**Background**

A purchasing body for public hospitals wants to stop porters pushing supply racks through basement service corridors. It will tender for a low automated guided vehicle with a scissor-lift platform, which follows magnetic tape, drives under a rack, lifts it and carries it away. The tape (25 to 50 mm wide) and the racks exist.

**Goals**

- Carry 150 kg including the rack. The load's centre may lie 100 mm off the platform's centre, lengthwise and sideways, and 300 mm above it.
- Lift that load from the lowest position through the whole stroke within 20 s, raise a rack by at least 60 mm, and hold it without power.
- Travel at 0.6 m/s or more and, unladen, turn round within a 1.2 m circle.
- Work 6.5 h on a charge. The battery is changed without tools.
- Let staff push a stopped vehicle by hand.

**Constraints**

- Racks: underside 390 mm above the floor, with a flat area 450 mm square; 640 mm clear between the legs.
- Vehicle length at most 1,000 mm; mass at most 110 kg, for the sites' 125 kg hoists.
- Supply 24 V; travel and lift motors 400 W together.
- Indoors, 5 to 40 °C, on level floors that are mopped, with shallow dips up to 6 mm deep but no steps.
- Emergency stop button. At creeping speed the vehicle stops safely on touching a person, at either end.
- Hospital technicians change blown fuses without opening the vehicle.
- 200 vehicles a year. Tender price about €9,500, so building one may cost €5,000.
- The maker assembles, machines, welds and works sheet metal in house. Its suppliers offer castings, forgings, extrusions, plastic and rubber mouldings, springs, gears, heat treatment, coatings and circuit boards.

## Design

## What the racks and the load ask

The lowered platform must pass under 390 mm and rise to at least 450. The load is 150 kg; with 10 kg of platform and half the arms, the lift raises about 163 kg, or 1,600 N. The load may sit 100 mm off both ways, so the wheels on the floor must stand well outside that point.

## Wheels: who steers, who carries

| Choice | Taken | Rejected |
|---|---|---|
| Steering | Two driven wheels at mid-length; the bumper corners sweep a 1.02 m circle | One steered wheel ahead of an axle 300 mm behind the middle: the far corner sweeps 1.56 m, and a steering drive is added |
| Carrying | Frame on four unsprung swivel casters, driven wheels sprung | Frame on the driven wheels, casters sprung: the raised load rocks on its springs |
| Lift drive | Screw pulling the scissor's lower ends | Hydraulic ram: pump and oil in a hospital, and it sinks as seals wear |
| Lift motor | Under the tray, joined by a chain | In line with the screw: 170 mm of motor would reach x = -260, beyond the tray's end at -230 |

The casters stand on 600 x 400 mm. With 240 kg in all and 720 N on the driven tyres, each carries (2,354 - 720)/4 = 409 N. The off-centre load adds 123 N lengthwise and 184 N sideways, and an emergency stop about 150 N. The opposite rear caster then carries nothing, so the worst one takes about 910 N, against the caster's 120 kg (1,180 N). A dip makes it worse: if the rear caster on the loaded side hangs free during that stop, the front one takes the whole side, at least 2 x (409 + 184) = 1,186 N. That is past its rating, so stronger casters are needed.

## Keeping grip on a dipped floor

Each driven wheel trails on an arm, 96 mm behind its pivot. A spring 158 mm from the pivot presses with 194 N, which gives 194 x 158/96 = 319 N at the tyre; the unit's own weight brings it to about 360 N, laden or not. Five degrees of swing let the wheel follow 8 mm. A quarter more force at the tyres would lift the empty frame off its casters, which keep only a fifth of its weight.

The tyre's middle overhangs the outer of two 6005 bearings by 48 mm. They are 21 mm apart, so the outer one carries 360 x 69/21 = 1.2 kN. The gearbox shaft enters a keyed socket and bears no wheel load.

## The scissor's worst moment is at the bottom

Arms of 205 mm between end pivots put the platform's top at 346 mm with a span of 196, and at 476 mm with a span of 76. The pull needed is weight x span/rise: 1,600 x 196/60 = 5.2 kN at the bottom. Pivot friction raises that to an estimated 6.3 kN.

A Tr20x4 screw suits this. Its lead angle of 4 degrees holds the load without power, which a ball screw would not. The load puts the screw in tension, so it can't buckle. At 6.8 kN the root of its M15x1 thread sees 46 MPa.

An arm's worst case is the load 100 mm off both ways at the bottom, toward the fixed pivots: if one inner arm takes the whole sideways offset, it bears about 1.5 kN at 98 mm, or 147 N m. Through the bored middle of an 8 x 36 mm arm that is 97 MPa, well inside S355. Knurled seats on two cross shafts tie left to right in torsion and keep the platform nearly level.

A safety nut runs unloaded 1.5 mm behind the bronze lift nut. The gap shows wear, and it catches the load if the thread strips.

## What each drive needs and gets

| Axis | Needed | Given |
|---|---|---|
| Each travel wheel | Rolling at 2% (47 N) plus 0.3 m/s² (72 N), shared by two: 5.1 N m | 0.32 x 30 x 0.9 = 8.6 N m; peak 17; grip at 0.6 allows 14 in reverse, where the drive's reaction takes load off the tyre |
| Lift screw | 5.2 kN, 6.3 with friction | 0.64 x 25 x 0.9 = 14.4 N m, which at 30% efficiency pulls 6.8 kN |

That uses 2 x 100 W and 200 W, the whole 400 W. At 120 rpm the yoke moves 8 mm/s, so its 120 mm take 15 s.

## Pieces for 200 vehicles a year

At this volume and price, dies and large moulds don't pay. About half the pieces are cut by laser; the tyre has a mould of its own.

| Pieces | Material | Process | What it asks of the shape |
|---|---|---|---|
| Floors, bulkheads, walls, lugs | S235, 4 mm | Laser, fold, weld, powder coat | Tabs and slots with 0.4 mm of play; pivots reamed after welding |
| Top frame | S235, 8 mm | Laser, tap | M8 threads through its full thickness |
| Shell halves, battery door and tray | DC01, 1.5 mm | Laser, roll or fold, powder coat | Openings cut flat; corners of one radius |
| Deck | 5052, 5 mm | Laser, countersink | Flat |
| Lift base, load plate | 6061, 15 and 12 mm | Laser, mill | Flat backs for the vacuum plate |
| Swing arms, bearing blocks | 6061 | Mill | Arm's bores from one side |
| Lift walls, scissor arms, side plates | S355, 8 to 10 mm | Laser, then ream or mill | Four identical arms from one jig |
| Shafts, pins | C45 | Turn | Steps that fall away from the largest diameter |
| Rollers | 16MnCr5 | Turn, harden, grind | Plain rings |
| Lift nut, safety nut | Phosphor bronze | Turn | Thread and flange in one chucking |
| Wheels | 6061 | Turn | Rim, dish and bore in one chucking |
| Tyres | Rubber | Moulded on the wheel | Notches open to the sides |
| Suspension springs | Spring steel | Coil | Closed ends |
| Yoke | C45 | Mill | Trunnion seats reamed in line |
| Drawer guides | Acetal | Saw, mill | Straight strips |
| Lenses | Polycarbonate | Mill, bend hot | One bend |
| Controller board | FR4 | Etched, placed | Flat |

The mass limit decides the deck, lift base and load plate. In steel these three would add about 28 kg to a vehicle of 90 kg, and pass 110.

Gearmotors, casters, bearings, chain, battery, servo drivers, safety relay, sensors and safety edges are bought. Travel and lift gearboxes share one 60 mm flange.

## Wet wheels, hot drivers and long leads

Two bulkheads separate the wheel bay from the electrics. The servo drivers sit on an aluminium panel that closes a window in the front floor, and so give their heat to the air below. The nine leads to the rear pass the right tyre inside a steel duct. Leads to the swing arms hang in slack loops. No wire goes to the moving platform, so none flexes with each lift.

## Stopping

The stop button and both bumpers feed a two-channel safety relay. It drops the motor supply, the drivers' torque inputs and the brake supply. The vehicle creeps at 100 mm/s in reverse, or with anything in the sensor's far field. Laden, it then stops an estimated 14 mm after first touch, of the 18 mm that the rubber gives.

Both bumpers span the full 540 mm. Kept to the flat of the shell's ends they would be 426 mm long and miss the corners. At the tips, where the shell's round corners keep the frame away, a solid aluminium rail of 22 x 8 mm backs the rubber alone. A push of 250 N there, 65 mm past the shim behind the shell and 140 mm past the last screw, bends it 250 x 65² x 140/(3 x 70,000 x 939) = 0.75 mm.

## Building and opening it

1. Weld, ream, tap and coat the frame; fit springs, drive units and casters.
2. Fit the loaded panel, lower the shell over it, add bumpers and battery, lay the harness, fit the deck.
3. Build the lift on its base, lower it onto the deck, with its motor through the hatch, and fasten it with six M8 bolts; then fit the load plate, which covers some of them, and the belly pan.

The battery drawer opens with a quarter turn, slides 200 mm, and lifts off after 3 mm. Four wing screws then free the battery's straps, and the fuse's leads unplug by hand. Drive units are reached through the belly pan.

## Check against the brief

| Target | Verdict |
|---|---|
| 150 kg, whole stroke | To be tested: 6.8 kN against an estimated 6.3, with the screw's efficiency taken as 30% |
| Load 100 mm off centre | Tipping to be tested: an estimated 470 N m hold it down, 147 go to the offset and 180 to an emergency stop, which unloads one rear caster |
| Under 390, between 640 | Met: 346 high; 560 wide over the breaker toggle and fuse lid |
| Raise a rack 60 | Met: 86 |
| 450 mm flat area | Met: platform 392 wide |
| 20 s; hold without power | Met: 15 s; self-locking screw and brake |
| 0.6 m/s; 1.2 m circle | Met: 0.68 m/s; 1.02 m |
| Length 1,000; mass 110 kg | Met: 868 mm; 90 kg estimated |
| 24 V, 400 W | Met: 2 x 100 W for travel and 200 W for the lift, all at 24 V |
| 6.5 h | To be tested: 24 V x 30 Ah allows 111 W on average |
| Dips of 6 mm | Missed by the casters: driven wheels follow 8, but a caster hanging free can overload the next one. Stronger ones must be chosen, then tested over dips with the load raised |
| Mopped floors, 5 to 40 °C | To be tested: bulkheads keep spray off, and the panel cools the drivers |
| Emergency stop button | Met: one, on the left side |
| Stop on touch at creep | To be tested, and open for a carried rack: the bumpers cover all 540 mm of the width, but the stopping distance is an estimate. A carried rack's legs, at least 640 mm apart, stand outside them; how a touch there stops the vehicle has to be worked out before release |
| Battery without tools | Met: quarter-turn latch, and wing screws on the straps inside; with screws for a key, each spare battery would need its own drawer |
| Fuses without opening the vehicle | Met: most are in the side box, and the main one is in a capped holder in the drawer's face, as on the battery it could be reached only with the drawer pulled out. Two short double-insulated leads join it to a touch-proof plug at the battery. The back-up fuse on the board resets itself |
| Pushing by hand | Missed with a flat battery, as releasing the brakes takes charge. Both travel brakes must also get a hand release, worked from outside with the drives held off; its way to the swing arms has to be worked out |
| €5,000 | Not costed; bought drives and laser-cut pieces serve it, but a safety scanner will weigh on it. This stays open until pieces, bought parts and labour are priced, before the tender |

Weak spots, accepted but for the first two:

- At full speed, seeing a person rests on an ordinary obstacle sensor, so each route needs its own risk assessment. A safety-rated laser scanner at the front must feed the safety relay, which needs two more inputs for it and must let the vehicle drive on by itself after the scanner's stops, but no others. Its place in the crowded nose has to be worked out, and its field for a laden stop from 0.68 m/s and for the legs of a rack.
- The 50 mm casters have no springs, so one can hang free over a dip. The vehicle can't be released with the present ones, rated at 120 kg.
- The deck is one piece, so the lift must be hoisted off to reach the servo drivers.
- The lift screw has no bellows against dust.

To the buyer: the scanner, the stronger casters, a stop on touch at a carried rack's legs and the brakes' hand release are not in the model that follows yet. The first three hold up its release, because people could be hurt without them. The brakes can be changed while the first vehicle is on test, but must be done before release too.

design.py (build123d, millimetres) builds the pieces and their assembly, and ends with product, the parts list, where each made piece names the folder of its shop programs. Its other words: bodies: what moves as one, the first standing still; joins: how the copies of a body hold; joints: a tree, each at 0 in the pose drawn; stops: copies that meet at the end of a range; loops: pins that close a linkage; couples: gears, screws, belts and cables; rolls: how it runs on the floor; springs: their two ends; cables: drawn only; order: each copy with the way it comes from, and how far; show: about six seconds of the product at work; along: threaded on before the wire is fixed; carries: the load of its use; yearly: how many are made in a year; spec: the ratings, loads, sizes and flows of such a product; drives: what moves each axis; tools: tool points with their payload; unit: two parts of one bought reducer or screw. Part 1 of 4:

FILE: design.py
"""Tape-guided AGV with a scissor lift. The front is toward -x, the left side (buttons, battery door) toward -y."""

from functools import cache
from math import acos, cos, degrees, hypot, pi, radians, sin, sqrt, tan

from build123d import *


LEFT, RIGHT = SIDES = (-1, 1)
FRONT, REAR = ENDS = (-1, 1)
CORNERS = [(end, side) for end in ENDS for side in SIDES]

# Threads: pitch and clearance hole by size
PITCH = {3: 0.5, 4: 0.7, 5: 0.8, 6: 1, 8: 1.25, 10: 1.5}
CLEARANCE = {3: 3.4, 4: 4.5, 5: 5.5, 6: 6.6, 8: 9}
COUNTERBORE = {4: (8, 6), 5: (10, 6), 8: (15, 9)}
CLINCH = {4: (5.4, 7.9, 2), 6: (8.7, 11, 4)}  # self-clinching nuts: shank, body and height
SINK = 2.24  # ISO 10642 head, in diameters
EDGE, SLEEVE_EDGE = 0.5, 0.3  # lead-in chamfers
PRESS, RUBBER_PRESS = 0.04, 0.4  # interference of a pressed seat, and of rubber
HOUSING_PRESS, JOURNAL_PRESS = 0.02, 0.005  # of a ball bearing's rings: N7 and k5
SLOT_PLAY = 0.4  # of the tabs and slots that locate welded plates
WELD_PLAY = 0.5  # at each end of a pin that spans a welded frame

# Shell
LENGTH, WIDTH, CORNER_R = 780, 540, 55
SKIRT_Z, DECK_Z = 25, 195
SHELL_T = 1.5
END_X, SIDE_Y = LENGTH / 2, WIDTH / 2
INNER_X, INNER_Y, INNER_R = END_X - SHELL_T, SIDE_Y - SHELL_T, CORNER_R - SHELL_T
CORNER_X, CORNER_Y = END_X - CORNER_R, SIDE_Y - CORNER_R
ARCH_R, ARCH_TOP = 95, 178
LIGHT_Z, LIGHT_H, LIGHT_X, LIGHT_Y = 129, 16, 326, 163  # the slot wraps the corner from LIGHT_X to LIGHT_Y
LENS_T, LENS_LAP = 2, 7
LAMP_T, LAMP_H, CARRIER_SPACER_L, CARRIER_H = 2, 10, 6, 20  # the LED strip faces the lens from a carrier
CARRIER_R, CARRIER_STUD_Y, CARRIER_STUD_PITCH, CARRIER_EAR_W = INNER_R - CARRIER_SPACER_L, 200, 44, 12
SONAR_Y, SONAR_Z, SONAR_W, SONAR_H = 141, 162, 60, 28
SONAR_STUD_PITCH, SONAR_FLANGE_T, SONAR_DEPTH, SONAR_EYE_D, SONAR_EYE_PITCH = 72, 3, 13, 14, 25
SONAR_BEZEL_W, SONAR_BEZEL_H = 3.5, 2
SENSOR_Z, SENSOR_DEPTH = 166, 32
BARREL_D = 16  # M16x1.5 barrels of the front sensor, the latch and the charge socket
ANTENNA_Y, ANTENNA_Z, ANTENNA_D, ANTENNA_DEPTH = 75, 169, 10, 7
STOP_X, STOP_Z, STOP_W, STOP_H, STOP_RECESS, STOP_BLOCK_L = -271, 155, 54, 50, 23, 40
STOP_HOLE_D = 22.3  # IEC 60947-5-1 panel hole
BUTTON_X, BUTTON_ZS, BUTTON_D, BUTTON_DEPTH = -203, (172, 143, 114), 19, 28
BREAKER_X, BREAKER_Z, BREAKER_DEPTH = -147, 142, 56
BREAKER_W, BREAKER_H, TOGGLE_AT, TOGGLE_SWING = 18, 45, -12, 60  # DIN 43880 nose
BREAKER_SCREWS = [(BREAKER_X + a * 18, BREAKER_Z + b * 13) for a, b in CORNERS]
CHARGE_X, CHARGE_Z, CHARGE_DEPTH = -186, 124, 24  # on the right side
KEY_X, KEY_DEPTH = -146, 32  # the key switch that frees the travel brakes, beside the charge socket
FUSE_X, FUSE_Z, FUSE_W, FUSE_H, FUSE_DEPTH, FUSE_FLANGE_T = -262, 148, 80, 44, 40, 2  # opens on the right side
FUSE_SCREWS = [(FUSE_X + k * 46, FUSE_Z) for k in (-1, 1)]
FAN_Z, FAN_SIZE, FAN_T, FAN_PITCH, FAN_HOLE_D = 141, 60, 15, 50, 56  # standard 60 mm fan
FAN_SCREWS = [(a * FAN_PITCH / 2, FAN_Z + b * FAN_PITCH / 2) for a, b in CORNERS]
GRILLE_SIZE, GRILLE_T, GRILLE_EDGE = 76, 14, 2.5
BUMPER_Z, BUMPER_L, BUMPER_H, BUMPER_DEPTH = 49, WIDTH, 28, 44
BUMPER_RAIL_H, BUMPER_RAIL_T = 22, 8
BUMPER_GIVE, BUMPER_HOLLOW_H, BUMPER_HOLLOW_AT = 18, 14, 29  # the edge switches after 6 of its give
BUMPER_SCREW_YS, BUMPER_LEAD_Y, BUMPER_LEAD_HOLE_D = (-130, 0, 130), 105, 10
SHELL_FLOAT = 3  # the shell's holes behind the bumpers are this much larger than what passes them
DOOR_X0, DOOR_X1, DOOR_Z0, DOOR_Z1, DOOR_R, DOOR_GAP = 108, 315, 83, 180, 6, 1
LATCH_X, LATCH_Z, LATCH_L, LATCH_H, LATCH_STUD_X = 171, 133, 98, 21, 245
LATCH_DEPTH, SPINDLE_D, SPINDLE_FLATS, SPINDLE_L = 14, 8, 6.5, 36
MAIN_FUSE_X, MAIN_FUSE_Z, MAIN_FUSE_W, MAIN_FUSE_H, MAIN_FUSE_DEPTH = 285, 148, 22, 34, 45  # in the battery door
MAIN_FUSE_SCREWS = [(MAIN_FUSE_X, MAIN_FUSE_Z + k * 23) for k in (-1, 1)]

# Deck and rim
DECK_T, DECK_GAP = 5, 0.5
UNDER_DECK_Z = DECK_Z - DECK_T
RIM_T, RIM_W, RIM_SCREW_IN = 4, 22, 12
RIM_DIAGONAL = (CORNER_R - RIM_SCREW_IN) * cos(radians(45))
HALF_RIM_SCREWS = [
    *[(x, SIDE_Y - RIM_SCREW_IN) for x in (-185, 0, 185)],
    *[(end * (CORNER_X + RIM_DIAGONAL), CORNER_Y + RIM_DIAGONAL) for end in ENDS],
    *[(end * (END_X - RIM_SCREW_IN), 103) for end in ENDS],
]
RIM_SCREWS = [(x, side * y) for side in SIDES for x, y in HALF_RIM_SCREWS]
DECK_SCREWS = [(x, side * y) for side in SIDES for x, y in ((-213, 170), (-126, 150), (213, 170), (317, 150))]
HATCH_X0, HATCH_X1, HATCH_Y = -100, 116, 78  # the lift motor hangs through it, and rises with its plugs in

# Welded frame
PLATE_T = 4
FLOOR_Z, FLOOR_GAP = 72, 2
FLOOR_TOP = FLOOR_Z + PLATE_T
APRON_X, APRON_Y, APRON_Z = INNER_X - FLOOR_GAP, 210, 30
SHIM_L, SHIM_ZS = 410, (APRON_Z, 62)  # 1 to 3 thick, chosen to fill the gap between apron and shell; drawn at 2
TOP_T = 8
TOP_Z = UNDER_DECK_Z - TOP_T
TOP_X, RAIL_Y0, RAIL_Y1, CROSS_W, TOP_PAD_X = 362, 138, 182, 40, 40
WALL_Y, WALL_X, WALL_Z, FIN_X = 160, 371, 36, 262
LAP_ZS = {FRONT: 130, REAR: 60}  # where the walls are halved over the bulkheads
HEEL_X, HEEL_Z = 345, 56  # the wall runs on under the drawer's opening, above the caster's wheel
MOTOR_ARCH_X, MOTOR_ARCH_Z = 42, 134
BAY_X0, BAY_X1 = -114, 96  # the bulkheads shut the drive bay and the wheels' spray off from the electrics
BULKHEAD_Y, BULKHEAD_Z, BULKHEAD_FLANGE = 266, 28, 34
LUG_Y, LUG_R, LUG_TOP, LUG_TAB = 211, 14, 104, (80, 98)
PAN_T, PAN_Y = 2, 215
PAN_SCREWS = [(x, y) for x in (BAY_X0 - 25, BAY_X1 + 25) for y in (-120, 0, 120)]
GROMMET_D, GROMMET_BORE = 32, 26
WALL_GROMMETS = [(-316, 150), (-262, 150), (-208, 150), (-164, 150), (346, 150)]
FRONT_GROMMETS = [(-70, 152), (70, 152), (112, 160)]
DUCT_Y, DUCT_W, DUCT_H, DUCT_T, DUCT_OUT = 211, 20, 40, 1.5, 6  # takes the rear cables past the right tyre
DUCT_Z, DUCT_XS = TOP_Z - DUCT_H / 2, (BAY_X0 - PLATE_T - DUCT_OUT, BAY_X1 + PLATE_T + DUCT_OUT)
SPANNER_WINDOW = 46, 82, 152, 172  # in each wall, to the spring's preload nut
FLOOR_WINDOW = -232, -166, -120, 120  # the panel shuts it, and gives the drivers' heat to the air under the vehicle
FLOOR_GROMMET = (354, 98)
MOTOR_NOTCH_Y, MOTOR_NOTCH_Z = 60, 120

# Casters with twin crowned wheels, which roll round instead of scrubbing
CASTER_X, CASTER_Y, CASTER_PLATE, CASTER_PLATE_T, CASTER_PITCH = 300, 200, 68, 3, 52
CASTER_WHEEL_D, CASTER_WHEEL_W, CASTER_TRACK, CASTER_CROWN, CASTER_TRAIL = 50, 16, 17, 7, 24
CASTER_HOLES = [(a * CASTER_PITCH / 2, b * CASTER_PITCH / 2) for a, b in CORNERS]

# Drive wheels
TYRE_D, TYRE_W, TYRE_R, TYRE_Y = 170, 45, 8, 224
AXLE_Z = TYRE_D / 2
TREAD_NOTCHES, NOTCH_W, NOTCH_DEPTH, NOTCH_L = 48, 3, 3, 15  # in each shoulder
RIM_D, DISH_D, DISH_FOOT_D, DISH_LIP, DISH_EDGE, HUB_D, HUB_FACE = 122, 110, 106, 12, 1, 44, 13
WEB_HOLES, WEB_HOLE_D, WEB_HOLE_R = 8, 12, 40
NOSE_D, WHEEL_BORE, WHEEL_KEY, WHEEL_KEY_L = 32, 20, 6, 18  # DIN 6885 key
CAP_D, CAP_T, CAP_EDGE = 36, 7, 1.5

# Swing arms and wheel bearings
# The frame stands on its four casters, outside the load plate. Each drive wheel trails on a sprung arm and bears 360 N,
# laden or not, which leaves a fifth of the empty weight on the casters. With 150 kg on the raised plate, 470 N m hold the
# vehicle down about its front casters, and an emergency stop takes 180.
SWING_X, SWING_Z, SWING_Y, SWING_W, SWING_ANGLE = -96, 52, 163.5, 44, 5
SWING_BOSS_R, SWING_BODY_R, TAIL_X, TAIL_Z, TAIL_T = 15, 41, 78, 70, 12
BEARING_BORE, BEARING_D, BEARING_W, BEARING_GAP, BEARING_LIP, LIP_D = 25, 47, 12, 9, 3, 42  # 6005
BEARING_SEAT_D = BEARING_D - HOUSING_PRESS
OUTER_BEARING_Y = SWING_Y + SWING_W - BEARING_LIP - BEARING_W
INNER_BEARING_Y = OUTER_BEARING_Y - BEARING_GAP - BEARING_W
NOSE_L = TYRE_Y - OUTER_BEARING_Y - BEARING_W
COLLAR_D, COLLAR_L = 31, 4
WHEEL_SHAFT_Y = INNER_BEARING_Y - COLLAR_L
WHEEL_SEAT_Z = OUTER_BEARING_Y + BEARING_W - EDGE - WHEEL_SHAFT_Y
WHEEL_SHAFT_L = TYRE_Y + HUB_FACE - 1 - WHEEL_SHAFT_Y
WHEEL_SHAFT_STEPS = [(COLLAR_D, COLLAR_L), (BEARING_BORE + JOURNAL_PRESS, WHEEL_SEAT_Z), (WHEEL_BORE - 0.02, WHEEL_SHAFT_L)]
WHEEL_KEY_Z, WHEEL_KEY_SEAT = (WHEEL_SEAT_Z + WHEEL_SHAFT_L) / 2, 3.5
SOCKET_D, SOCKET_L, SOCKET_KEYWAY_L, SOCKET_RELIEF_D, SOCKET_RELIEF_W = 14.03, 28, 20, 19, 4
SPRING_X, SPRING_Y = 62, SWING_Y + SWING_W / 2
SPRING_D, SPRING_WIRE, SPRING_COILS, SPRING_L, SPRING_FREE = 26, 3, 14, 80, 120  # 4.8 N/mm, 194 N as fitted
SPRING_Z = TAIL_Z + TAIL_T / 2
STRUT_L, STRUT_HOLE_D, SLEEVE_D, SLEEVE_L, DROOP_Z, DROOP_T = 160, 14, 18, 66, 44, 6
SPRING_WASHER_D, SPRING_WASHER_T = 28, 3  # ISO 7094

# Planetary gearmotors with the usual 60 mm flange
GEAR_FLANGE, GEAR_FLANGE_T, GEAR_L, SPIGOT_D, SPIGOT_L, GEAR_PCD = 60, 8, 55, 50, 3, 70
GEAR_SHAFT_D, GEAR_SHAFT_L, GEAR_KEY = 14, 30, 5
GEAR_HOLES = [(a * GEAR_PCD / 2 * cos(radians(45)), b * GEAR_PCD / 2 * sin(radians(45))) for a, b in CORNERS]
MOTOR_D, TRAVEL_MOTOR_L, LIFT_MOTOR_L, BRAKE_L, ENCODER_L = 57, 53, 73, 27, 15
ROTOR_D, ROTOR_SHAFT_D, END_BELL_L, MOTOR_SOCKET, ENCODER_SOCKET, BRAKE_SOCKET = 28, 8, 12, 36.5, 28, 32
CARRIER_D, CARRIER_ZS, SUN_D = 36, (-44, -22), 14  # the planet stages

# Battery drawer
DRAWER_X, DRAWER_W, DRAWER_H, DRAWER_END_Y = (DOOR_X0 + DOOR_X1) / 2, 193, 42, 165
STRIP_W, STRIP_T, STRIP_H, STRIP_L, STRIP_Y = 30, 12, 25, 432, -50  # guides from the door to the socket
STRIP_LIP, STRIP_PLAY, STRIP_RAMP, STRIP_FLARE, STRIP_FLARE_L = 9.5, 0.5, 30, 7, 35
STRIP_OUT = DRAWER_W / 2 + STRIP_PLAY + STRIP_LIP  # from the drawer's middle to a guide's back
STRIP_HOLES = [(20, side * 95) for side in SIDES]
STRIP_SCREWS = [(DRAWER_X + a * (STRIP_OUT - x), STRIP_Y + y) for a in (-1, 1) for x, y in STRIP_HOLES]
DRAWER_Z = FLOOR_TOP + STRIP_T
STUD_Y, STUD_D, STUD_L, DRAWER_TRAVEL = -45, 7.1, 6, 200  # lifted by 3, the drawer's stud passes over the outer stop
CATCH_L, CATCH_H, CATCH_FLAT, CATCH_TAB = 15, 10, 3, (-11, -3)
CATCH_YS = {-1: STUD_Y - DRAWER_TRAVEL - STUD_D / 2, 1: STUD_Y + STUD_D / 2}  # the faces of the outer and the inner stop
# The latch's cam reaches down through the tray behind a third stop, so the drawer is held both ways by the frame alone.
# The cam's ramp draws it home, and two nuts set the cam by 3 either way along its spindle.
KEEPER_Y, CAM_PLAY, CAM_L, CAM_W, CAM_T, CAM_RAMP, CAM_NUT_T = -248, 0.5, 54, 16, 4, (5, 2.5), 4
CATCHES = [*[(DRAWER_X, y, way) for way, y in CATCH_YS.items()], (LATCH_X, KEEPER_Y, -1)]
CAM_DEPTH = SIDE_Y + KEEPER_Y + CAM_PLAY
CAM_WINDOW = LATCH_X - DRAWER_X - 12, LATCH_X - DRAWER_X + 38, KEEPER_Y - 5, KEEPER_Y + 21
# The door is set in the shell's opening: its studs float in the tray's lip as far as the shell does on the frame.
DRAWER_LIP_H, DOOR_STUD_Z, DOOR_STUD_XS, DOOR_STUD_L, DOOR_STUD_FOOT_D = 28, 16, (-75, 0, 75), 10, 5.5
BATTERY_W, BATTERY_L, BATTERY_H, BATTERY_Y = 189, 280, 82, -5
STRAP_W, STRAP_FOOT, STRAP_PITCH = 25, 24, 110
STRAP_PAD_L, STRAP_PAD_T = 250, 2  # foam of 3, squeezed
STRAP_HOLE_Y = BATTERY_L / 2 + 18
STRAP_SCREWS = [(a * STRAP_PITCH / 2, BATTERY_Y + b * STRAP_HOLE_Y) for a, b in CORNERS]
PLUG_W, PLUG_H, PLUG_Z, PLUG_IN, BATTERY_SOCKET_TOP = 38, 16, 102, 13, 116
PLUG_EDGE, FUNNEL, BATTERY_SOCKET_Y, BATTERY_SOCKET_L = 1.5, 3.5, DRAWER_END_Y + 1, 40
BATTERY_SOCKET_SCREWS = [(DRAWER_X + a * 34, BATTERY_SOCKET_Y + 25) for a in (-1, 1)]

# Tape sensors and the reader of the station tags
TAPE_X, TAPE_Z, TAPE_L, TAPE_T, TAPE_H = 350, 28, 170, 17, 38
TAPE_BRACKET_T, TAPE_BRACKET_W, TAPE_BRACKET_FOOT, TAPE_SCREW_X, TAPE_SCREW_Y, TAPE_SCREW_Z = 3, 110, 34, 326, 40, 44
READER_X, READER_W, READER_L, READER_H, READER_EAR_T = -275, 50, 70, 32, 4
READER_SCREWS = [(READER_X, side * 42) for side in SIDES]

# Electrical panel
PANEL_X0, PANEL_X1, PANEL_Y, PANEL_T, PANEL_Z = -370, -148, 134, 5, FLOOR_TOP
PANEL_TOP = PANEL_Z + PANEL_T
PANEL_SCREWS = [(-362, -70), (-362, 110), (-243, -70), (-256, 110), (-156, -70), (-156, -2)]
DRIVER_X, DRIVER_YS, DRIVER_L, DRIVER_W, DRIVER_H, DRIVER_PITCH, PAD_T = -198, (-104, -36, 32), 96, 58, 30, 86, 0.5
PLUG_ROW_X, PLUG_ROW_W, PLUG_ROW_H = 26, 12, 6
DRIVER_SCREWS = [(DRIVER_X + a * DRIVER_PITCH / 2, y) for y in DRIVER_YS for a in (-1, 1)]
RADIO_Y, RADIO_W, RADIO_H = 110, 46, 22
BUS_Y, BUS_W, BUS_H, BUS_WAYS, BUS_PITCH = 74, 20, 24, 8, 9
RADIO_SCREWS, BUS_SCREWS = ([(DRIVER_X + a * DRIVER_PITCH / 2, y) for a in (-1, 1)] for y in (RADIO_Y, BUS_Y))
DIN_X, DIN_Y, DIN_L, DIN_W, DIN_H = -310, 71, 126, 35, 7.5  # EN 60715 rail
DIN_SCREWS = [(DIN_X, DIN_Y + a * 45) for a in (-1, 1)]
PANEL_THREADS = DRIVER_SCREWS + RADIO_SCREWS + BUS_SCREWS + DIN_SCREWS
TIP_HOLE_D = 8  # panel and floor clear the tips of each other's screws
RELAY_Y, CONTACTOR_Y, RESISTOR_Y, END_STOP_YS = 38, 88, 121, (12, 130)
RELAY_SIZE, CONTACTOR_SIZE, RESISTOR_SIZE, END_STOP_SIZE = (125, 46, 86), (85, 54, 65), (70, 12, 45), (45, 6, 35)
SHOULDER_HEIGHT = 0.7  # of a module's height, where its terminals are
BOARD_X, BOARD_Y, BOARD_W, BOARD_L, BOARD_T, STANDOFF_D, STANDOFF_L = -294, -64, 90, 140, 1.6, 4.2, 12
BOARD_Z = PANEL_Z + STANDOFF_L
BOARD_R, BOARD_HOLES = 3, [(a * (BOARD_W / 2 - 5), b * (BOARD_L / 2 - 5)) for a in ENDS for b in (-1, 0, 1)]
SOCKET_ROW_X, SOCKET_ROW_Y, SOCKET_PITCH, SOCKET_H = 38, 64, 14, 7
SOCKET_YS = [side * (12 + k * SOCKET_PITCH) for side in SIDES for k in range(4)[::side]]
BOARD_SOCKETS = {  # x, y and turn of each upright socket
    **{name: (-SOCKET_ROW_X, y, 90) for y, name in zip(SOCKET_YS, (
        "front left light", "front left sonar", "front tape", "obstacle sensor", "front right sonar", "front right light",
        "safety relay", "supply"))},
    **{name: (SOCKET_ROW_X, y, -90) for y, name in zip(SOCKET_YS, (
        "start", "halt", "reset", "drives", "low limit", "radio", "high limit", "speaker"))},
    **{name: (k * SOCKET_PITCH, SOCKET_ROW_Y, 0) for k, name in enumerate((
        "rear left light", "rear left sonar", "rear tape", "rear right sonar", "rear right light"), -2)},
    "fan": (0, -SOCKET_ROW_Y, 180), "tag reader": (-SOCKET_PITCH, -SOCKET_ROW_Y, 180),
}
SPEAKER_X, SPEAKER_Y, SPEAKER_D, SPEAKER_H, SPEAKER_PITCH = -186, -222, 54, 24, 68
SPEAKER_SCREWS = [(SPEAKER_X, SPEAKER_Y + a * SPEAKER_PITCH / 2) for a in (-1, 1)]

# Brake relay and charge diode, on the front floor behind the key switch and the charge socket
BRAKE_RELAY_X, BRAKE_RELAY_Y, BRAKE_RELAY_W, BRAKE_RELAY_H = -180, 196, 36, 16
BRAKE_RELAY_SCREWS = [(BRAKE_RELAY_X + a * DRIVER_PITCH / 2, BRAKE_RELAY_Y) for a in (-1, 1)]
DIODE_X, DIODE_Y = -249, 206
DIODE_L, DIODE_W, DIODE_H, DIODE_BASE_T, DIODE_PITCH, DIODE_POLES = 38, 25, 12, 2, 30, (12.7, 15)  # SOT-227
DIODE_HOLES = [(0, a * DIODE_PITCH / 2) for a in (-1, 1)]
DIODE_SCREWS = [(DIODE_X + x, DIODE_Y + y) for x, y in DIODE_HOLES]

# Scissor: SPAN is the distance from the fixed pivots to the rollers
ARM_L, ARM_W, ARM_T = 205, 36, 8
PIVOT_X, PIVOT_Z = -55, 243
SPAN, SPAN_LOW, SPAN_HIGH = 175, 196, 76
SPAN_STOP = SPAN_LOW + 1.5  # on the stop screws, the centre shaft clears the walls by 2.5 and the screw by 6.5
RISE = sqrt(ARM_L**2 - SPAN**2)
ROLLER_X, UPPER_Z = PIVOT_X + SPAN, PIVOT_Z + RISE
CENTRE_X, CENTRE_Z = PIVOT_X + SPAN / 2, PIVOT_Z + RISE / 2
INNER_ARM_Y, OUTER_ARM_Y = 120.5, 141.5
PIN_D, BUSH_D, BUSH_L, BUSH_FLANGE_D, BUSH_FLANGE_T = 16, 18, 8, 24, 1  # ISO 3547 flanged bush
JOURNAL_D, SHAFT_D, PIN_HEAD_D, PIN_HEAD_T = PIN_D - 0.06, 22, 24, 3
CLIP_GROOVE_D, CLIP_GROOVE_W, CLIP_LAND, END_PLAY = 12, 1.35, 2.5, 0.2  # DIN 6799
ROLLER_D, ROLLER_W, ROLLER_BORE, SHOULDER_D, SHOULDER_L = 20, 11.6, 14, 12, 12
SLOT_X0, SLOT_X1, SLOT_H, SLOT_R = 5, 160, 20.3, 6.5

# Lift tray
TRAY_L, TRAY_W, TRAY_T = 460, 284, 15
TRAY_TOP = DECK_Z + TRAY_T
TRACK_Y, TRACK_T, TRACK_H = 135, 10, 50
TRACK_SCREW_XS, TRACK_DOWEL_XS = (-200, -120, -40, 40, 120, 200), (-80, 160)
DOWEL_D, DOWEL_L, DOWEL_DEPTH, DOWEL_SLOT_L = 5, 24, 10, 7  # each wall and block has one round hole and one slot
LIFT_BOLT_XS, LIFT_BOLT_Y = (-125, -38, 205), 100  # neither yoke nor shafts pass over them
LIFT_BOLTS = [(x, side * LIFT_BOLT_Y) for x in LIFT_BOLT_XS for side in SIDES]
GUARD_X, GUARD_Y, GUARD_H, GUARD_T, GUARD_HOOD, GUARD_FOOT = -104, 85, 68, 1.5, (34, 42), (22, 52)
GUARD_CHEEK_Z = 10  # the cheeks beside the chain end this far above the tray
GUARD_SCREWS = [(GUARD_X + 15, side * 68) for side in SIDES]

# Upper frame and load plate
CHEEK_L, CHEEK_Y, CHEEK_T, CHEEK_UP, CHEEK_DOWN = 370, 155, 8, 31, 21
BAR_XS, BAR_W, BAR_T = (-154, 0, 154), 30, 10
TIE_X, TIE_D = -172, 20
TABLE_T, TABLE_EDGE, LOBE_AT, LOBE_R, WAIST = 12, 1, 148, 48, 172
TABLE_Z = UPPER_Z + CHEEK_UP
SCOOP_R = (LOBE_AT**2 + (WAIST - LOBE_AT) ** 2 - LOBE_R**2) / (2 * (LOBE_AT + LOBE_R - WAIST))

# Shafts of the scissor, each step as (diameter, where it ends), from the middle or from the head
CENTRE_CLIP_Y = OUTER_ARM_Y + ARM_T + END_PLAY
PIVOT_CLIP_Y = CHEEK_Y + CHEEK_T + WELD_PLAY
UPPER_ROLLER_Y, LOWER_ROLLER_Y = 152.7, 129.7
PIVOT_PIN_GRIP = CENTRE_CLIP_Y - (TRACK_Y - TRACK_T / 2) + END_PLAY
SWING_PIN_GRIP = LUG_Y - WALL_Y + PLATE_T + 2 * WELD_PLAY
ARM_SPACER_Y = INNER_ARM_Y + ARM_T + BUSH_FLANGE_T + END_PLAY


def clip_end(grip):
    """The steps of a journal that ends in a clip groove."""
    return [(JOURNAL_D, grip), (CLIP_GROOVE_D, grip + CLIP_GROOVE_W), (JOURNAL_D, grip + CLIP_GROOVE_W + CLIP_LAND)]


CENTRE_SHAFT_STEPS = [(SHAFT_D, INNER_ARM_Y), (BUSH_D + PRESS, INNER_ARM_Y + ARM_T), *clip_end(CENTRE_CLIP_Y)]
ROLLER_SHAFT_STEPS = [(SHAFT_D, OUTER_ARM_Y), (BUSH_D + PRESS, UPPER_ROLLER_Y)]
PIVOT_SHAFT_STEPS = clip_end(PIVOT_CLIP_Y)
# The centre and roller shafts tie the left arms to the right ones in torsion, and keep the plate level under a one-sided load.
KNURL_PITCH, KNURL_DEPTH = 0.8, 0.15  # a straight knurl, DIN 82 RAA, raises each arm's seat to 18.2
KNURL_ENDS = EDGE, ARM_T - EDGE  # from the seat's shoulder

# Yoke, screw and nut
YOKE_T, YOKE_H, YOKE_END_H, YOKE_Y, YOKE_TAPER = 30, 46, 28, 119.3, (45, 85)
TRUNNION_IN, TRUNNION_SEAT_L = 24, 25
TRUNNION_STEPS = [(PIN_D + PRESS, 0), (SHAFT_D, INNER_ARM_Y - END_PLAY - YOKE_Y), (JOURNAL_D, LOWER_ROLLER_Y - YOKE_Y)]
SCREW_D, LEAD, SCREW_ROOT_D, THREAD_TIP, FLANK = 20, 4, 15.5, 1.4, 15  # Tr20x4, ISO 2904
NUT_BORE, NUT_ROOT_D, NUT_D, NUT_FLANGE_D, NUT_FLANGE_T, NUT_PCD = 16, 20.5, 28, 52, 10, 38
NUT_LEAD_IN = 2.5
NUT_X, NUT_L = ROLLER_X - YOKE_T / 2, YOKE_T + NUT_FLANGE_T
NUT_STEPS = [(NUT_D - 0.04, YOKE_T), (NUT_FLANGE_D, NUT_L)]
NIPPLE_Z, GREASE_WAY_D = YOKE_T + NUT_FLANGE_T / 2, 3
# The safety nut runs unloaded behind the lift nut, turned by the heads of its screws. The gap shows the lift nut's
# wear; if that thread strips, the load sinks by the gap onto the safety nut.
WEAR_GAP, SAFETY_NUT_L, HEAD_HOLE_D = 1.5, 16, 9
SAFETY_NUT_Z = NUT_L + WEAR_GAP
NUT_HOLES = [(a * NUT_PCD / 2 * cos(radians(45)), b * NUT_PCD / 2 * sin(radians(45))) for a, b in CORNERS]
SCREW_H = PIVOT_Z - TRAY_TOP
BLOCK_W, BLOCK_H, BLOCK_CHAMFER = 96, 58, 10
THRUST_X, THRUST_L, TAIL_BLOCK_X, TAIL_BLOCK_L = -59, 48, 186, 40
THRUST_SCREWS, THRUST_DOWEL_X = [(x, side * 38) for x in (10, 38) for side in SIDES], 34
TAIL_SCREWS, BLOCK_DOWEL_Y = [(x, side * 38) for x in (8, 32) for side in SIDES], 22
TAPER_BORE, TAPER_D, TAPER_T, TAPER_RING_L, TAPER_SHOULDER_D = 15, 35, 11.75, 11.5, 28  # 30202
TAPER_X, TAPER_SEAT_D = THRUST_X + TAPER_RING_L, TAPER_D - PRESS
TAPER_SEAT_L, CONE_W, CUP_W = TAPER_RING_L + 2 * TAPER_T, 11, 10
CONE_X = TAPER_X + TAPER_T - CONE_W
TAIL_BORE, TAIL_D, TAIL_W, TAIL_BEARING_X, TAIL_SHOULDER_D = 12, 32, 10, 216, 27  # 6201
TAIL_SEAT_L = TAIL_BLOCK_X + TAIL_BLOCK_L - TAIL_BEARING_X + 1  # deeper than the bearing, which takes no thrust
TAIL_SEAT_D, TAIL_JOURNAL_D = TAIL_D - HOUSING_PRESS, TAIL_BORE + JOURNAL_PRESS
BUFFER_Y, BUFFER_D, BUFFER_L = 32, 12, 15  # the yoke meets the buffers 2 past the high switch
STOP_SCREW_X, STOP_SCREW_Y, STOP_SCREW_L = PIVOT_X + SPAN_STOP + YOKE_T / 2, 38, 40
SHANK_SEAL, END_SEAL = (TAPER_SHOULDER_D, SCREW_D, 4), (22, 12, 5)  # lip seals: diameter, shaft and width
LOCK_NUT_D, LOCK_NUT_T, LOCK_RING_T, LOCK_THREAD_L = 24, 8.6, 2.6, 12  # GUK M15x1 slotted nut with a nylon ring
SCREW_END_X, SCREW_END_D, SCREW_KEY, SCREW_KEY_L, SCREW_KEY_SEAT = -90, 12, 4, 14, 2.5
THREAD_X0, THREAD_X1 = 4, 186
THREAD_START = NUT_X + LEAD / 2 - LEAD * ((NUT_X - THREAD_X0) // LEAD + 2)  # in phase with the nut's thread
SCREW_STEPS = [
    (SCREW_END_D - 0.02, CONE_X - LOCK_THREAD_L), (TAPER_BORE + JOURNAL_PRESS, CONE_X + 2 * CONE_W), (SCREW_D, THREAD_X0 - 8),
    (SCREW_ROOT_D - 0.5, THREAD_X0), (SCREW_D, THREAD_X1), (SCREW_ROOT_D - 0.5, TAIL_BEARING_X),
    (TAIL_JOURNAL_D, TAIL_BEARING_X + TAIL_W), (9, TAIL_BEARING_X + TAIL_W + 1.15), (TAIL_JOURNAL_D, TAIL_BEARING_X + TAIL_W + 3.5),
]
LIMIT_XS = PIVOT_X + SPAN_HIGH - YOKE_T / 2, PIVOT_X + SPAN_LOW + YOKE_T / 2  # the yoke's leading edge trips each switch
LIMIT_Y, LIMIT_H, LIMIT_ARMS = 36, 8, (15, 25)  # a switch is set in the slots of its two screws

# Chain drive, ISO 606 06B
CHAIN_PITCH, CHAIN_ROLLER_D, TEETH, CHAIN_LINKS = 9.525, 6.35, 15, 32
CHAIN_R = CHAIN_PITCH / 2 / sin(pi / TEETH)
CHAIN_CENTRES = (CHAIN_LINKS - TEETH) / 2 * CHAIN_PITCH
LIFT_MOTOR_Z = PIVOT_Z - CHAIN_CENTRES
SPROCKET_L, SPROCKET_HUB_D, TOOTH_W, SET_SCREW_Z = 20, 32, 5.2, 14
HANGER_T, HANGER_Y, HANGER_BELOW, HANGER_ABOVE, HANGER_HOLE_D = 8, 36, 35, 27, 30
HANGER_SCREWS = [(a * 25, b * 15) for a, b in CORNERS]  # hexagon heads, for a spanner behind the chain
CHAIN_WINDOW_X0, CHAIN_WINDOW_Y = -98, 41
LIFT_LEAD_HOLE = (80, 34, 16)  # x, y and diameter of the way down for the limit switches' leads

# Plain rings: diameter, bore and length
BEARING_SPACER = COLLAR_D, BEARING_BORE + 0.2, BEARING_GAP
BEARING_RING = BEARING_D - 0.2, LIP_D - 1, INNER_BEARING_Y - SWING_Y - SPIGOT_L - END_PLAY
ARM_SPACER = SHAFT_D, PIN_D + 0.5, CHEEK_Y - END_PLAY - ARM_SPACER_Y

# The thrust ring's spigot carries a seal through the hanger. It is faced to suit its bearings; drawn at its mean length
RING_STEPS = [(26, 0), (TAPER_D - 0.2, TAPER_RING_L)]
RING_BORES = [(END_SEAL[0], 1.5), (TAPER_SHOULDER_D + 1, TAPER_RING_L)]
RING_START = -HANGER_T - 1

# Blind threads: size and depth
GEAR_THREAD, WHEEL_THREAD, TRACK_THREAD, NUT_THREAD, HANGER_THREAD = (5, 14), (8, 20), (5, 13), (5, 12), (6, 15)
ROLLER_PIN_THREAD, TIE_THREAD, FOOT_THREAD, BUFFER_THREAD = (10, 19), (8, 15), (8, 16), (5, 10)
STOP_THREAD, NIPPLE_THREAD = (8, 20), (6, 7)

# Ratings
PAYLOAD_KG, TRAVEL_RATIO, LIFT_RATIO, MOTOR_RPM, GEAR_EFFICIENCY, SCREW_EFFICIENCY = 150, 30, 25, 3000, 0.9, 0.3
TRAVEL_MOTOR_NM, LIFT_MOTOR_NM, TOP_SPEED = 0.32, 0.64, 680

X, Y, Z = Vector(1, 0, 0), Vector(0, 1, 0), Vector(0, 0, 1)
UP, DOWN = (Align.CENTER, Align.CENTER, Align.MIN), (Align.CENTER, Align.CENTER, Align.MAX)
CUT = Mode.SUBTRACT


# ---------------------------------------------------------------- Features

def at(point, way=Z, along=None):
    """The place at point whose z axis points this way, and whose x axis points along."""
    way = Vector(way)
    return Location(Plane(point, x_dir=along or (Y if abs(way.X) > 0.5 else X), z_dir=way))


def span(x0, x1, y0, y1, radius=0, mode=Mode.ADD):
    """A rectangle by its edges."""
    with Locations(((x0 + x1) / 2, (y0 + y1) / 2)):
        if radius:
            RectangleRounded(abs(x1 - x0), abs(y1 - y0), radius, mode=mode)
        else:
            Rectangle(abs(x1 - x0), abs(y1 - y0), mode=mode)


def block(xs, ys, zs, mode=Mode.ADD):
    """A box by its faces."""
    with Locations((sum(xs) / 2, sum(ys) / 2, sum(zs) / 2)):
        Box(*(abs(b - a) for a, b in (xs, ys, zs)), mode=mode)


def disc(d, z0, z1, mode=Mode.ADD):
    """A cylinder about the z axis."""
    with Locations((0, 0, (z0 + z1) / 2)):
        Cylinder(d / 2, abs(z1 - z0), mode=mode)


def circles(points, d, mode=CUT):
    with Locations(*points):
        Circle(d / 2, mode=mode)


def holes(points, way, d, depth):
    """Holes into the face that looks this way."""
    with Locations(*[at(p, way) for p in points]):
        Cylinder(d / 2, depth, align=DOWN, mode=CUT)


def tap_drill(size):
    return round(size - PITCH[size] + 0.01, 1)


def drill_depth(size, depth):
    return depth + 3 * PITCH[size]


def tapped(points, way, size, depth):
    """Blind threads, drilled three pitches deeper."""
    holes(points, way, size, depth)
    holes(points, way, tap_drill(size), drill_depth(size, depth))


def countersunk(points, way, size, depth):
    with Locations(*[at(p, way) for p in points]):
        CounterSinkHole(CLEARANCE[size] / 2, SINK * size / 2, depth, 90)


def counterbored(points, way, size, depth):
    holes(points, way, CLEARANCE[size], depth)
    holes(points, way, *COUNTERBORE[size])


def dowel_holes(points, way):
    """A round hole that places the piece, and a slot along x that only clocks it."""
    holes(points[:1], way, DOWEL_D, DOWEL_DEPTH)
    holes(points[:1], way, DOWEL_D - 0.2, DOWEL_DEPTH + 2)
    with BuildSketch(Plane(at(points[1], way)), mode=Mode.PRIVATE) as slot:
        SlotOverall(DOWEL_SLOT_L, DOWEL_D)
    extrude(slot.sketch, DOWEL_DEPTH, dir=-way, mode=CUT)


def lead_ins(points, way, d):
    """Chamfers the mouths of bores in the face that looks this way."""
    with Locations(*[at(p, way) for p in points]):
        Cone(d / 2, d / 2 + EDGE, EDGE, align=DOWN, mode=CUT)


def level(points, z):
    return [(x, y, z) for x, y in points]


def rims(builder, *wanted):
    """The round edges about the z axis, each given as (diameter, z)."""
    return [e for e in builder.edges().filter_by(GeomType.CIRCLE)
            if any(abs(2 * e.radius - d) < 0.005 and (e.arc_center - Z * z).length < 0.005 for d, z in wanted)]


def corners(sketch, *points):
    return [v for v in sketch.vertices() if any(hypot(v.X - x, v.Y - y) < 0.01 for x, y in points)]


def stepped(start, steps):
    """The half section of a turned piece."""
    with BuildSketch(Plane.XZ) as section:
        for d, end in steps:
            span(0, d / 2, start, end)
            start = end
    return section.sketch


def folded(plane, path, t, radius):
    """The section of sheet that is bent square at each corner of path, and lies to the left of it."""
    path = [Vector(p) for p in path]
    lefts = [Z.cross((b - a).normalized()) * t for a, b in zip(path, path[1:])]
    other = [p + a + b for p, a, b in zip(path, [Vector(), *lefts], [*lefts, Vector()])]
    with BuildSketch(plane) as section:
        Polygon(*[(p.X, p.Y) for p in path + other[::-1]], align=None)
        for p, q, a, b in zip(path[1:], other[1:], lefts, lefts[1:]):
            inside, outside = (q, p) if a.cross(b).Z > 0 else (p, q)
            fillet(corners(section, (inside.X, inside.Y)), radius)
            fillet(corners(section, (outside.X, outside.Y)), radius + t)
    return section.sketch


def thread_groove(root_d, crest_d, z):
    """One turn of a trapezoidal thread's groove, starting at z on the x axis."""
    crest_d += 0.4 if crest_d > root_d else -0.4
    wide = THREAD_TIP / 2 + abs(crest_d - root_d) / 2 * tan(radians(FLANK))
    with BuildPart(mode=Mode.PRIVATE) as turn:
        with BuildSketch(Plane.XZ):
            Polygon((root_d / 2, z - THREAD_TIP / 2), (crest_d / 2, z - wide), (crest_d / 2, z + wide),
                    (root_d / 2, z + THREAD_TIP / 2), align=None)
        sweep(path=Edge.make_helix(LEAD, LEAD, root_d / 2, center=(0, 0, z)), is_frenet=True)
    return turn.part


# ---------------------------------------------------------------- Shell and deck

def sonar_studs():
    return [(side * SONAR_Y + k * SONAR_STUD_PITCH / 2, SONAR_Z) for side in SIDES for k in (-1, 1)]


def carrier_studs():
    return [(side * CARRIER_STUD_Y, LIGHT_Z + k * CARRIER_STUD_PITCH / 2) for side in SIDES for k in (-1, 1)]


def shell_half(end):
    """One end of the shell, from the top of one wheel arch round to the other."""
    with BuildPart() as shell:
        with BuildSketch(Plane.XY.offset(SKIRT_Z)):
            RectangleRounded(LENGTH, WIDTH, CORNER_R)
            RectangleRounded(2 * INNER_X, 2 * INNER_Y, INNER_R, mode=CUT)
            span(0, -end * LENGTH, -WIDTH, WIDTH, mode=CUT)
        extrude(amount=DECK_Z - SKIRT_Z)
        with BuildSketch(Plane.XZ):
            with Locations((0, ARCH_TOP - ARCH_R)):
                Circle(ARCH_R)
            span(-ARCH_R, ARCH_R, 0, ARCH_TOP - ARCH_R)
        extrude(amount=WIDTH, both=True, mode=CUT)
        for side in SIDES:
            block((end * LIGHT_X, end * LENGTH), (side * LIGHT_Y, side * WIDTH),
                  (LIGHT_Z - LIGHT_H / 2, LIGHT_Z + LIGHT_H / 2), CUT)
        with BuildSketch(Plane.YZ.offset(end * END_X)):
            with Locations(*[(side * SONAR_Y, SONAR_Z) for side in SIDES]):
                RectangleRounded(SONAR_W + 1, SONAR_H + 1, 4.5)
            circles(sonar_studs() + carrier_studs(), 3, Mode.ADD)
            circles([(y, BUMPER_Z) for y in BUMPER_SCREW_YS], 5 + SHELL_FLOAT, Mode.ADD)
            circles([(end * BUMPER_LEAD_Y, BUMPER_Z)], BUMPER_LEAD_HOLE_D + SHELL_FLOAT, Mode.ADD)
        extrude(amount=2 * SHELL_T, both=True, mode=CUT)
    return shell.part


def make_front_shell():
    with BuildPart() as shell:
        add(shell_half(FRONT))
        holes([(-END_X, 0, SENSOR_Z)], -X, BARREL_D + 0.5, SHELL_T)
        holes([(-END_X, ANTENNA_Y, ANTENNA_Z)], -X, ANTENNA_D + 0.5, SHELL_T)
        with BuildSketch(Plane.XZ.offset(-SIDE_Y)):
            with Locations((FUSE_X, FUSE_Z)):
                RectangleRounded(FUSE_W + 1, FUSE_H + 1, 3.5)
            circles(FUSE_SCREWS, CLEARANCE[4], Mode.ADD)
            circles([(CHARGE_X, CHARGE_Z)], BARREL_D + 0.5, Mode.ADD)
            circles([(KEY_X, CHARGE_Z)], BUTTON_D + 0.3, Mode.ADD)
        extrude(amount=SHELL_T, mode=CUT)
        with BuildSketch(Plane.XZ.offset(INNER_Y)):
            with Locations((STOP_X, STOP_Z)):
                RectangleRounded(STOP_W, STOP_H, 3)
            with Locations((BREAKER_X, BREAKER_Z)):
                Rectangle(BREAKER_W + 1, BREAKER_H + 1)
            circles([(BUTTON_X, z) for z in BUTTON_ZS], BUTTON_D + 0.3, Mode.ADD)
            circles(BREAKER_SCREWS, CLEARANCE[3], Mode.ADD)
        extrude(amount=SHELL_T, mode=CUT)
    return shell.part


def make_rear_shell():
    with BuildPart() as shell:
        add(shell_half(REAR))
        holes([(END_X, 0, FAN_Z)], X, FAN_HOLE_D, SHELL_T)
        holes([(END_X, y, z) for y, z in FAN_SCREWS], X, CLEARANCE[4], SHELL_T)
        with BuildSketch(Plane.XZ.offset(INNER_Y)):
            span(DOOR_X0, DOOR_X1, DOOR_Z0, DOOR_Z1, DOOR_R)
        extrude(amount=SHELL_T, mode=CUT)
    return shell.part


def make_rim():
    with BuildPart() as rim:
        with BuildSketch():
            RectangleRounded(2 * INNER_X, 2 * INNER_Y, INNER_R)
            RectangleRounded(2 * (INNER_X - RIM_W), 2 * (INNER_Y - RIM_W), INNER_R - RIM_W, mode=CUT)
            span(-LENGTH, LENGTH, -WIDTH, SLOT_PLAY, mode=CUT)
            circles(HALF_RIM_SCREWS, 4)
        extrude(amount=RIM_T)
    return rim.part


def make_stop_cup():
    with BuildPart() as cup:
        for plane, wide, long in ((Plane.XZ, STOP_W, STOP_H), (Plane.YZ, STOP_H, STOP_W)):
            path = [(wide / 2, STOP_RECESS), (wide / 2, 0), (-wide / 2, 0), (-wide / 2, STOP_RECESS)]
            extrude(folded(plane, path, SHELL_T, SHELL_T), long / 2 - 2 * SHELL_T, both=True)
        Hole(STOP_HOLE_D / 2)
    return cup.part


def make_deck():
    with BuildPart() as deck:
        with BuildSketch():
            RectangleRounded(2 * (INNER_X - DECK_GAP), 2 * (INNER_Y - DECK_GAP), INNER_R - DECK_GAP)
            span(HATCH_X0, HATCH_X1, -HATCH_Y, HATCH_Y, 4, CUT)
            circles(LIFT_BOLTS, CLEARANCE[8] + 1)
        extrude(amount=DECK_T)
        countersunk(level(DECK_SCREWS, DECK_T), Z, 6, DECK_T)
        countersunk(level(RIM_SCREWS, DECK_T), Z, 4, DECK_T)
    return deck.part


def corner_band(radius, t, h, lap):
    """A band inside a corner of the shell, about the corner's centre, that runs lap past both ends of the light slot."""
    x, y = LIGHT_X - lap - CORNER_X, LIGHT_Y - lap - CORNER_Y
    return extrude(folded(Plane.XY, [(radius, y), (radius, radius), (x, radius)], t, radius - t), h / 2, both=True)


def make_corner_lens():
    with BuildPart() as lens:
        corner_band(INNER_R, LENS_T, LIGHT_H + 2 * LENS_LAP, LENS_LAP)
    return lens.part


def make_light_carrier():
    y = CARRIER_STUD_Y - CORNER_Y
    with BuildPart() as carrier:
        corner_band(CARRIER_R, SHELL_T, CARRIER_H, 0)
        with BuildSketch(Plane.YZ.offset(CARRIER_R)):
            with Locations((y, 0)):
                SlotCenterToCenter(CARRIER_STUD_PITCH, CARRIER_EAR_W, rotation=90)
            circles([(y, k * CARRIER_STUD_PITCH / 2) for k in (-1, 1)], CLEARANCE[3])
        extrude(amount=-SHELL_T)
    return carrier.part


# ---------------------------------------------------------------- Frame

def floor_plate(end, inner_x):
    """A floor from its bulkhead to the apron that carries the bumper."""
    with BuildPart() as floor:
        with BuildSketch(Plane.XY.offset(FLOOR_Z)):
            RectangleRounded(2 * APRON_X, 2 * (INNER_Y - FLOOR_GAP), INNER_R - FLOOR_GAP)
            span(inner_x, end * (APRON_X - 3 * PLATE_T), -WIDTH, WIDTH, mode=Mode.INTERSECT)
        extrude(amount=PLATE_T)
        path = [(end * CORNER_X, FLOOR_TOP), (end * APRON_X, FLOOR_TOP), (end * APRON_X, APRON_Z)]
        extrude(folded(Plane.XZ, path[::-end], PLATE_T, PLATE_T), APRON_Y, both=True)
        holes([(end * APRON_X, y, BUMPER_Z) for y in BUMPER_SCREW_YS], X * end, CLEARANCE[5], PLATE_T)
        holes([(end * APRON_X, end * BUMPER_LEAD_Y, BUMPER_Z)], X * end, BUMPER_LEAD_HOLE_D, PLATE_T)
        holes([(end * FLOOR_GROMMET[0], end * FLOOR_GROMMET[1], FLOOR_TOP)], Z, GROMMET_D, PLATE_T)
        holes(level(floor_threads(end), FLOOR_TOP), Z, 4, PLATE_T)
        holes(level(caster_screws(end), FLOOR_TOP), Z, CLINCH[6][0], PLATE_T)
    return floor.part


def caster_screws(end):
    return [(end * CASTER_X + x, side * CASTER_Y + y) for side in SIDES for x, y in CASTER_HOLES]


def tape_screws(end):
    return [(end * TAPE_SCREW_X, side * TAPE_SCREW_Y) for side in SIDES]


def floor_threads(end):
    """A floor's M4 holes."""
    front = PANEL_SCREWS + SPEAKER_SCREWS + READER_SCREWS + BRAKE_RELAY_SCREWS + DIODE_SCREWS
    return tape_screws(end) + (front if end == FRONT else STRIP_SCREWS + BATTERY_SOCKET_SCREWS)


def make_front_floor():
    with BuildPart() as floor:
        add(floor_plate(FRONT, BAY_X0 - PLATE_T))
        with BuildSketch(Plane.XY.offset(FLOOR_Z)):
            span(*FLOOR_WINDOW, 15)
            circles([(SPEAKER_X, SPEAKER_Y)], SPEAKER_D - 14, Mode.ADD)
            circles(PANEL_THREADS, TIP_HOLE_D, Mode.ADD)
        extrude(amount=PLATE_T, mode=CUT)
    return floor.part


def make_apron_shim():
    """Its slots pass the bumper's screws and lead, so it goes in from below."""
    ways = [(y, 5) for y in BUMPER_SCREW_YS] + [(BUMPER_LEAD_Y, BUMPER_LEAD_HOLE_D)]
    with BuildPart() as shim:
        with BuildSketch(Plane.YZ.offset(APRON_X)):
            span(-SHIM_L / 2, SHIM_L / 2, *SHIM_ZS, 3)
            for y, d in ways:
                circles([(y, BUMPER_Z)], d + 1)
                span(y - (d + 1) / 2, y + (d + 1) / 2, BUMPER_Z, FLOOR_Z, mode=CUT)
        extrude(amount=FLOOR_GAP)
    return shim.part


def wall_slots(u0, u1, turned=False):
    """The two slots that the frame's walls drop into."""
    for side in SIDES:
        across = (side * WALL_Y - (PLATE_T + SLOT_PLAY) / 2, side * WALL_Y + (PLATE_T + SLOT_PLAY) / 2)
        span(*((*across, u0, u1) if turned else (u0, u1, *across)))


def make_rear_floor():
    with BuildPart() as floor:
        add(floor_plate(REAR, BAY_X1 + PLATE_T))
        with BuildSketch(Plane.XY.offset(FLOOR_Z)):
            wall_slots(BAY_X1, HEEL_X + SLOT_PLAY)
            for x, y, way in CATCHES:
                with Locations((x, y - way * sum(CATCH_TAB) / 2)):
                    Rectangle(PLATE_T + SLOT_PLAY, CATCH_TAB[1] - CATCH_TAB[0] + SLOT_PLAY)
        extrude(amount=PLATE_T, mode=CUT)
    return floor.part

def make_frame_wall():
    with BuildPart() as wall:
        with BuildSketch(Plane.XZ):
            span(-WALL_X, WALL_X, FLOOR_TOP, TOP_Z)
            span(BAY_X0, FIN_X, WALL_Z, FLOOR_TOP)
            span(FIN_X, HEEL_X, HEEL_Z, FLOOR_TOP)
            for end in ENDS:  # the shell's rim rests on these ears
                span(end * (TOP_X + SLOT_PLAY), end * WALL_X, TOP_Z, UNDER_DECK_Z - RIM_T)
            span(-MOTOR_ARCH_X, MOTOR_ARCH_X, 0, MOTOR_ARCH_Z, 12, CUT)
            span(DRAWER_X - STRIP_OUT - 1, DRAWER_X + STRIP_OUT + 1, FLOOR_TOP, DECK_Z, 1, CUT)
            for end, x in zip(ENDS, (BAY_X0, BAY_X1)):
                span(x - end * SLOT_PLAY / 2, x + end * (PLATE_T + SLOT_PLAY / 2), 0, LAP_ZS[end], mode=CUT)
            span(*SPANNER_WINDOW, 6, CUT)
            circles(WALL_GROMMETS, GROMMET_D)
            circles([(SWING_X, SWING_Z)], PIN_D)
        extrude(amount=PLATE_T / 2, both=True)
    return wall.part


def bulkhead(end, x):
    """A cross plate whose face toward the drive bay lies at x, with a flange for the belly pan."""
    path = [(x, TOP_Z), (x, BULKHEAD_Z), (x + end * BULKHEAD_FLANGE, BULKHEAD_Z)]
    extrude(folded(Plane.XZ, path[::end], PLATE_T, PLATE_T), BULKHEAD_Y, both=True)
    holes(level(pan_screws(end), BULKHEAD_Z), -Z, 4, PLATE_T)


def pan_screws(end):
    return [(x, y) for x, y in PAN_SCREWS if x * end > 0]


def duct_notch():
    span(DUCT_Y - (DUCT_W + SLOT_PLAY) / 2, DUCT_Y + (DUCT_W + SLOT_PLAY) / 2, TOP_Z - DUCT_H, DECK_Z)


def duct_section(inset, mode=Mode.ADD):
    RectangleRounded(DUCT_W - 2 * inset, DUCT_H - 2 * inset, 2 * DUCT_T - inset, mode=mode)


def make_cable_duct():
    with BuildPart() as duct:
        with BuildSketch(Plane.YZ.offset(DUCT_XS[0])):
            duct_section(0)
            duct_section(DUCT_T, CUT)
        extrude(amount=DUCT_XS[1] - DUCT_XS[0])
    return duct.part


def make_front_bulkhead():
    with BuildPart() as plate:
        bulkhead(FRONT, BAY_X0)
        with BuildSketch(Plane.YZ.offset(BAY_X0)):
            wall_slots(LAP_ZS[FRONT], DECK_Z, turned=True)
            duct_notch()
            for side in SIDES:
                with Locations((side * LUG_Y, sum(LUG_TAB) / 2)):
                    Rectangle(PLATE_T + SLOT_PLAY, LUG_TAB[1] - LUG_TAB[0] + SLOT_PLAY)
            circles(FRONT_GROMMETS, GROMMET_D, Mode.ADD)
        extrude(amount=-BULKHEAD_FLANGE, mode=CUT)
    return plate.part


def make_rear_bulkhead():
    with BuildPart() as plate:
        bulkhead(REAR, BAY_X1)
        with BuildSketch(Plane.YZ.offset(BAY_X1)):
            wall_slots(LAP_ZS[REAR], DECK_Z, turned=True)
            span(-MOTOR_NOTCH_Y, MOTOR_NOTCH_Y, MOTOR_NOTCH_Z, 2 * DECK_Z, 12)
            duct_notch()
        extrude(amount=PLATE_T, mode=CUT)
    return plate.part


def make_pivot_lug():
    with BuildPart() as lug:
        with BuildSketch(Plane.XZ) as outline:
            Polygon((BAY_X0, SWING_Z - LUG_R), (SWING_X + LUG_R, SWING_Z - LUG_R), (SWING_X + LUG_R, SWING_Z + LUG_R),
                    (BAY_X0 + 2 * PLATE_T, LUG_TOP), (BAY_X0, LUG_TOP), align=None)
            fillet([v for v in outline.vertices() if v.X > SWING_X], LUG_R)
            span(BAY_X0 - PLATE_T + EDGE, BAY_X0, *LUG_TAB)
            circles([(SWING_X, SWING_Z)], PIN_D)
        extrude(amount=PLATE_T / 2, both=True)
    return lug.part


def spring_rods():
    return [(SPRING_X, side * SPRING_Y) for side in SIDES]


def make_top_frame():
    front, middle, rear = LIFT_BOLT_XS
    with BuildPart() as frame:
        with BuildSketch():
            for x in (front, rear):
                span(x - CROSS_W / 2, x + CROSS_W / 2, -RAIL_Y0, RAIL_Y0)
            for side in SIDES:
                span(-TOP_X, TOP_X, side * RAIL_Y0, side * RAIL_Y1)
                span(middle - CROSS_W / 2, middle + CROSS_W / 2, side * (LIFT_BOLT_Y - CROSS_W / 2), side * RAIL_Y1, 8)
                span(TOP_PAD_X, BAY_X1 + PLATE_T + 4, side * (LIFT_BOLT_Y - CROSS_W / 2), side * (SPRING_Y + 13), 8)
            circles(DECK_SCREWS, 6)
            circles(LIFT_BOLTS + spring_rods(), 8)
        extrude(amount=TOP_T)
    return frame.part


def make_belly_pan():
    with BuildPart() as pan:
        with BuildSketch():
            span(BAY_X0 - BULKHEAD_FLANGE, BAY_X1 + BULKHEAD_FLANGE, -PAN_Y, PAN_Y, 8)
            circles(PAN_SCREWS, CLEARANCE[5])
            with GridLocations(20, 110, 7, 2):
                SlotOverall(60, 6, rotation=90, mode=CUT)
        extrude(amount=PAN_T)
    return pan.part


def make_tape_bracket():
    with BuildPart() as bracket:
        path = [(TAPE_X, TAPE_Z + 6), (TAPE_X, FLOOR_Z), (TAPE_X - TAPE_BRACKET_FOOT, FLOOR_Z)]
        extrude(folded(Plane.XZ, path, TAPE_BRACKET_T, TAPE_BRACKET_T), TAPE_BRACKET_W / 2, both=True)
        holes([(TAPE_SCREW_X, side * TAPE_SCREW_Y, FLOOR_Z) for side in SIDES], Z, CLEARANCE[4], TAPE_BRACKET_T)
        with BuildSketch(Plane.YZ.offset(TAPE_X)):
            with Locations(*[(side * TAPE_SCREW_Y / 2, TAPE_SCREW_Z + 2) for side in SIDES]):
                SlotCenterToCenter(6, CLEARANCE[4], rotation=90)
        extrude(amount=-TAPE_BRACKET_T, mode=CUT)
    return bracket.part


def board_posts():
    return [(BOARD_X + x, BOARD_Y + y) for x, y in BOARD_HOLES]


def make_electrical_panel():
    (x, y), room = (FRONT * v for v in FLOOR_GROMMET), GROMMET_D / 2 + 3
    with BuildPart() as panel:
        with BuildSketch():
            span(PANEL_X0, PANEL_X1, -PANEL_Y, PANEL_Y, 6)
            span(-LENGTH, x + room, y - room, y + room, 12, CUT)
            circles(PANEL_SCREWS, CLEARANCE[5])
            circles(tape_screws(FRONT) + READER_SCREWS, TIP_HOLE_D)
            circles(PANEL_THREADS, 4)
            circles(board_posts(), STANDOFF_D)
        extrude(amount=PANEL_T)
    return panel.part


def make_controller_board():
    with BuildPart() as board:
        with BuildSketch():
            RectangleRounded(BOARD_W, BOARD_L, BOARD_R)
            circles(BOARD_HOLES, 3.2)
        extrude(amount=BOARD_T)
    return board.part
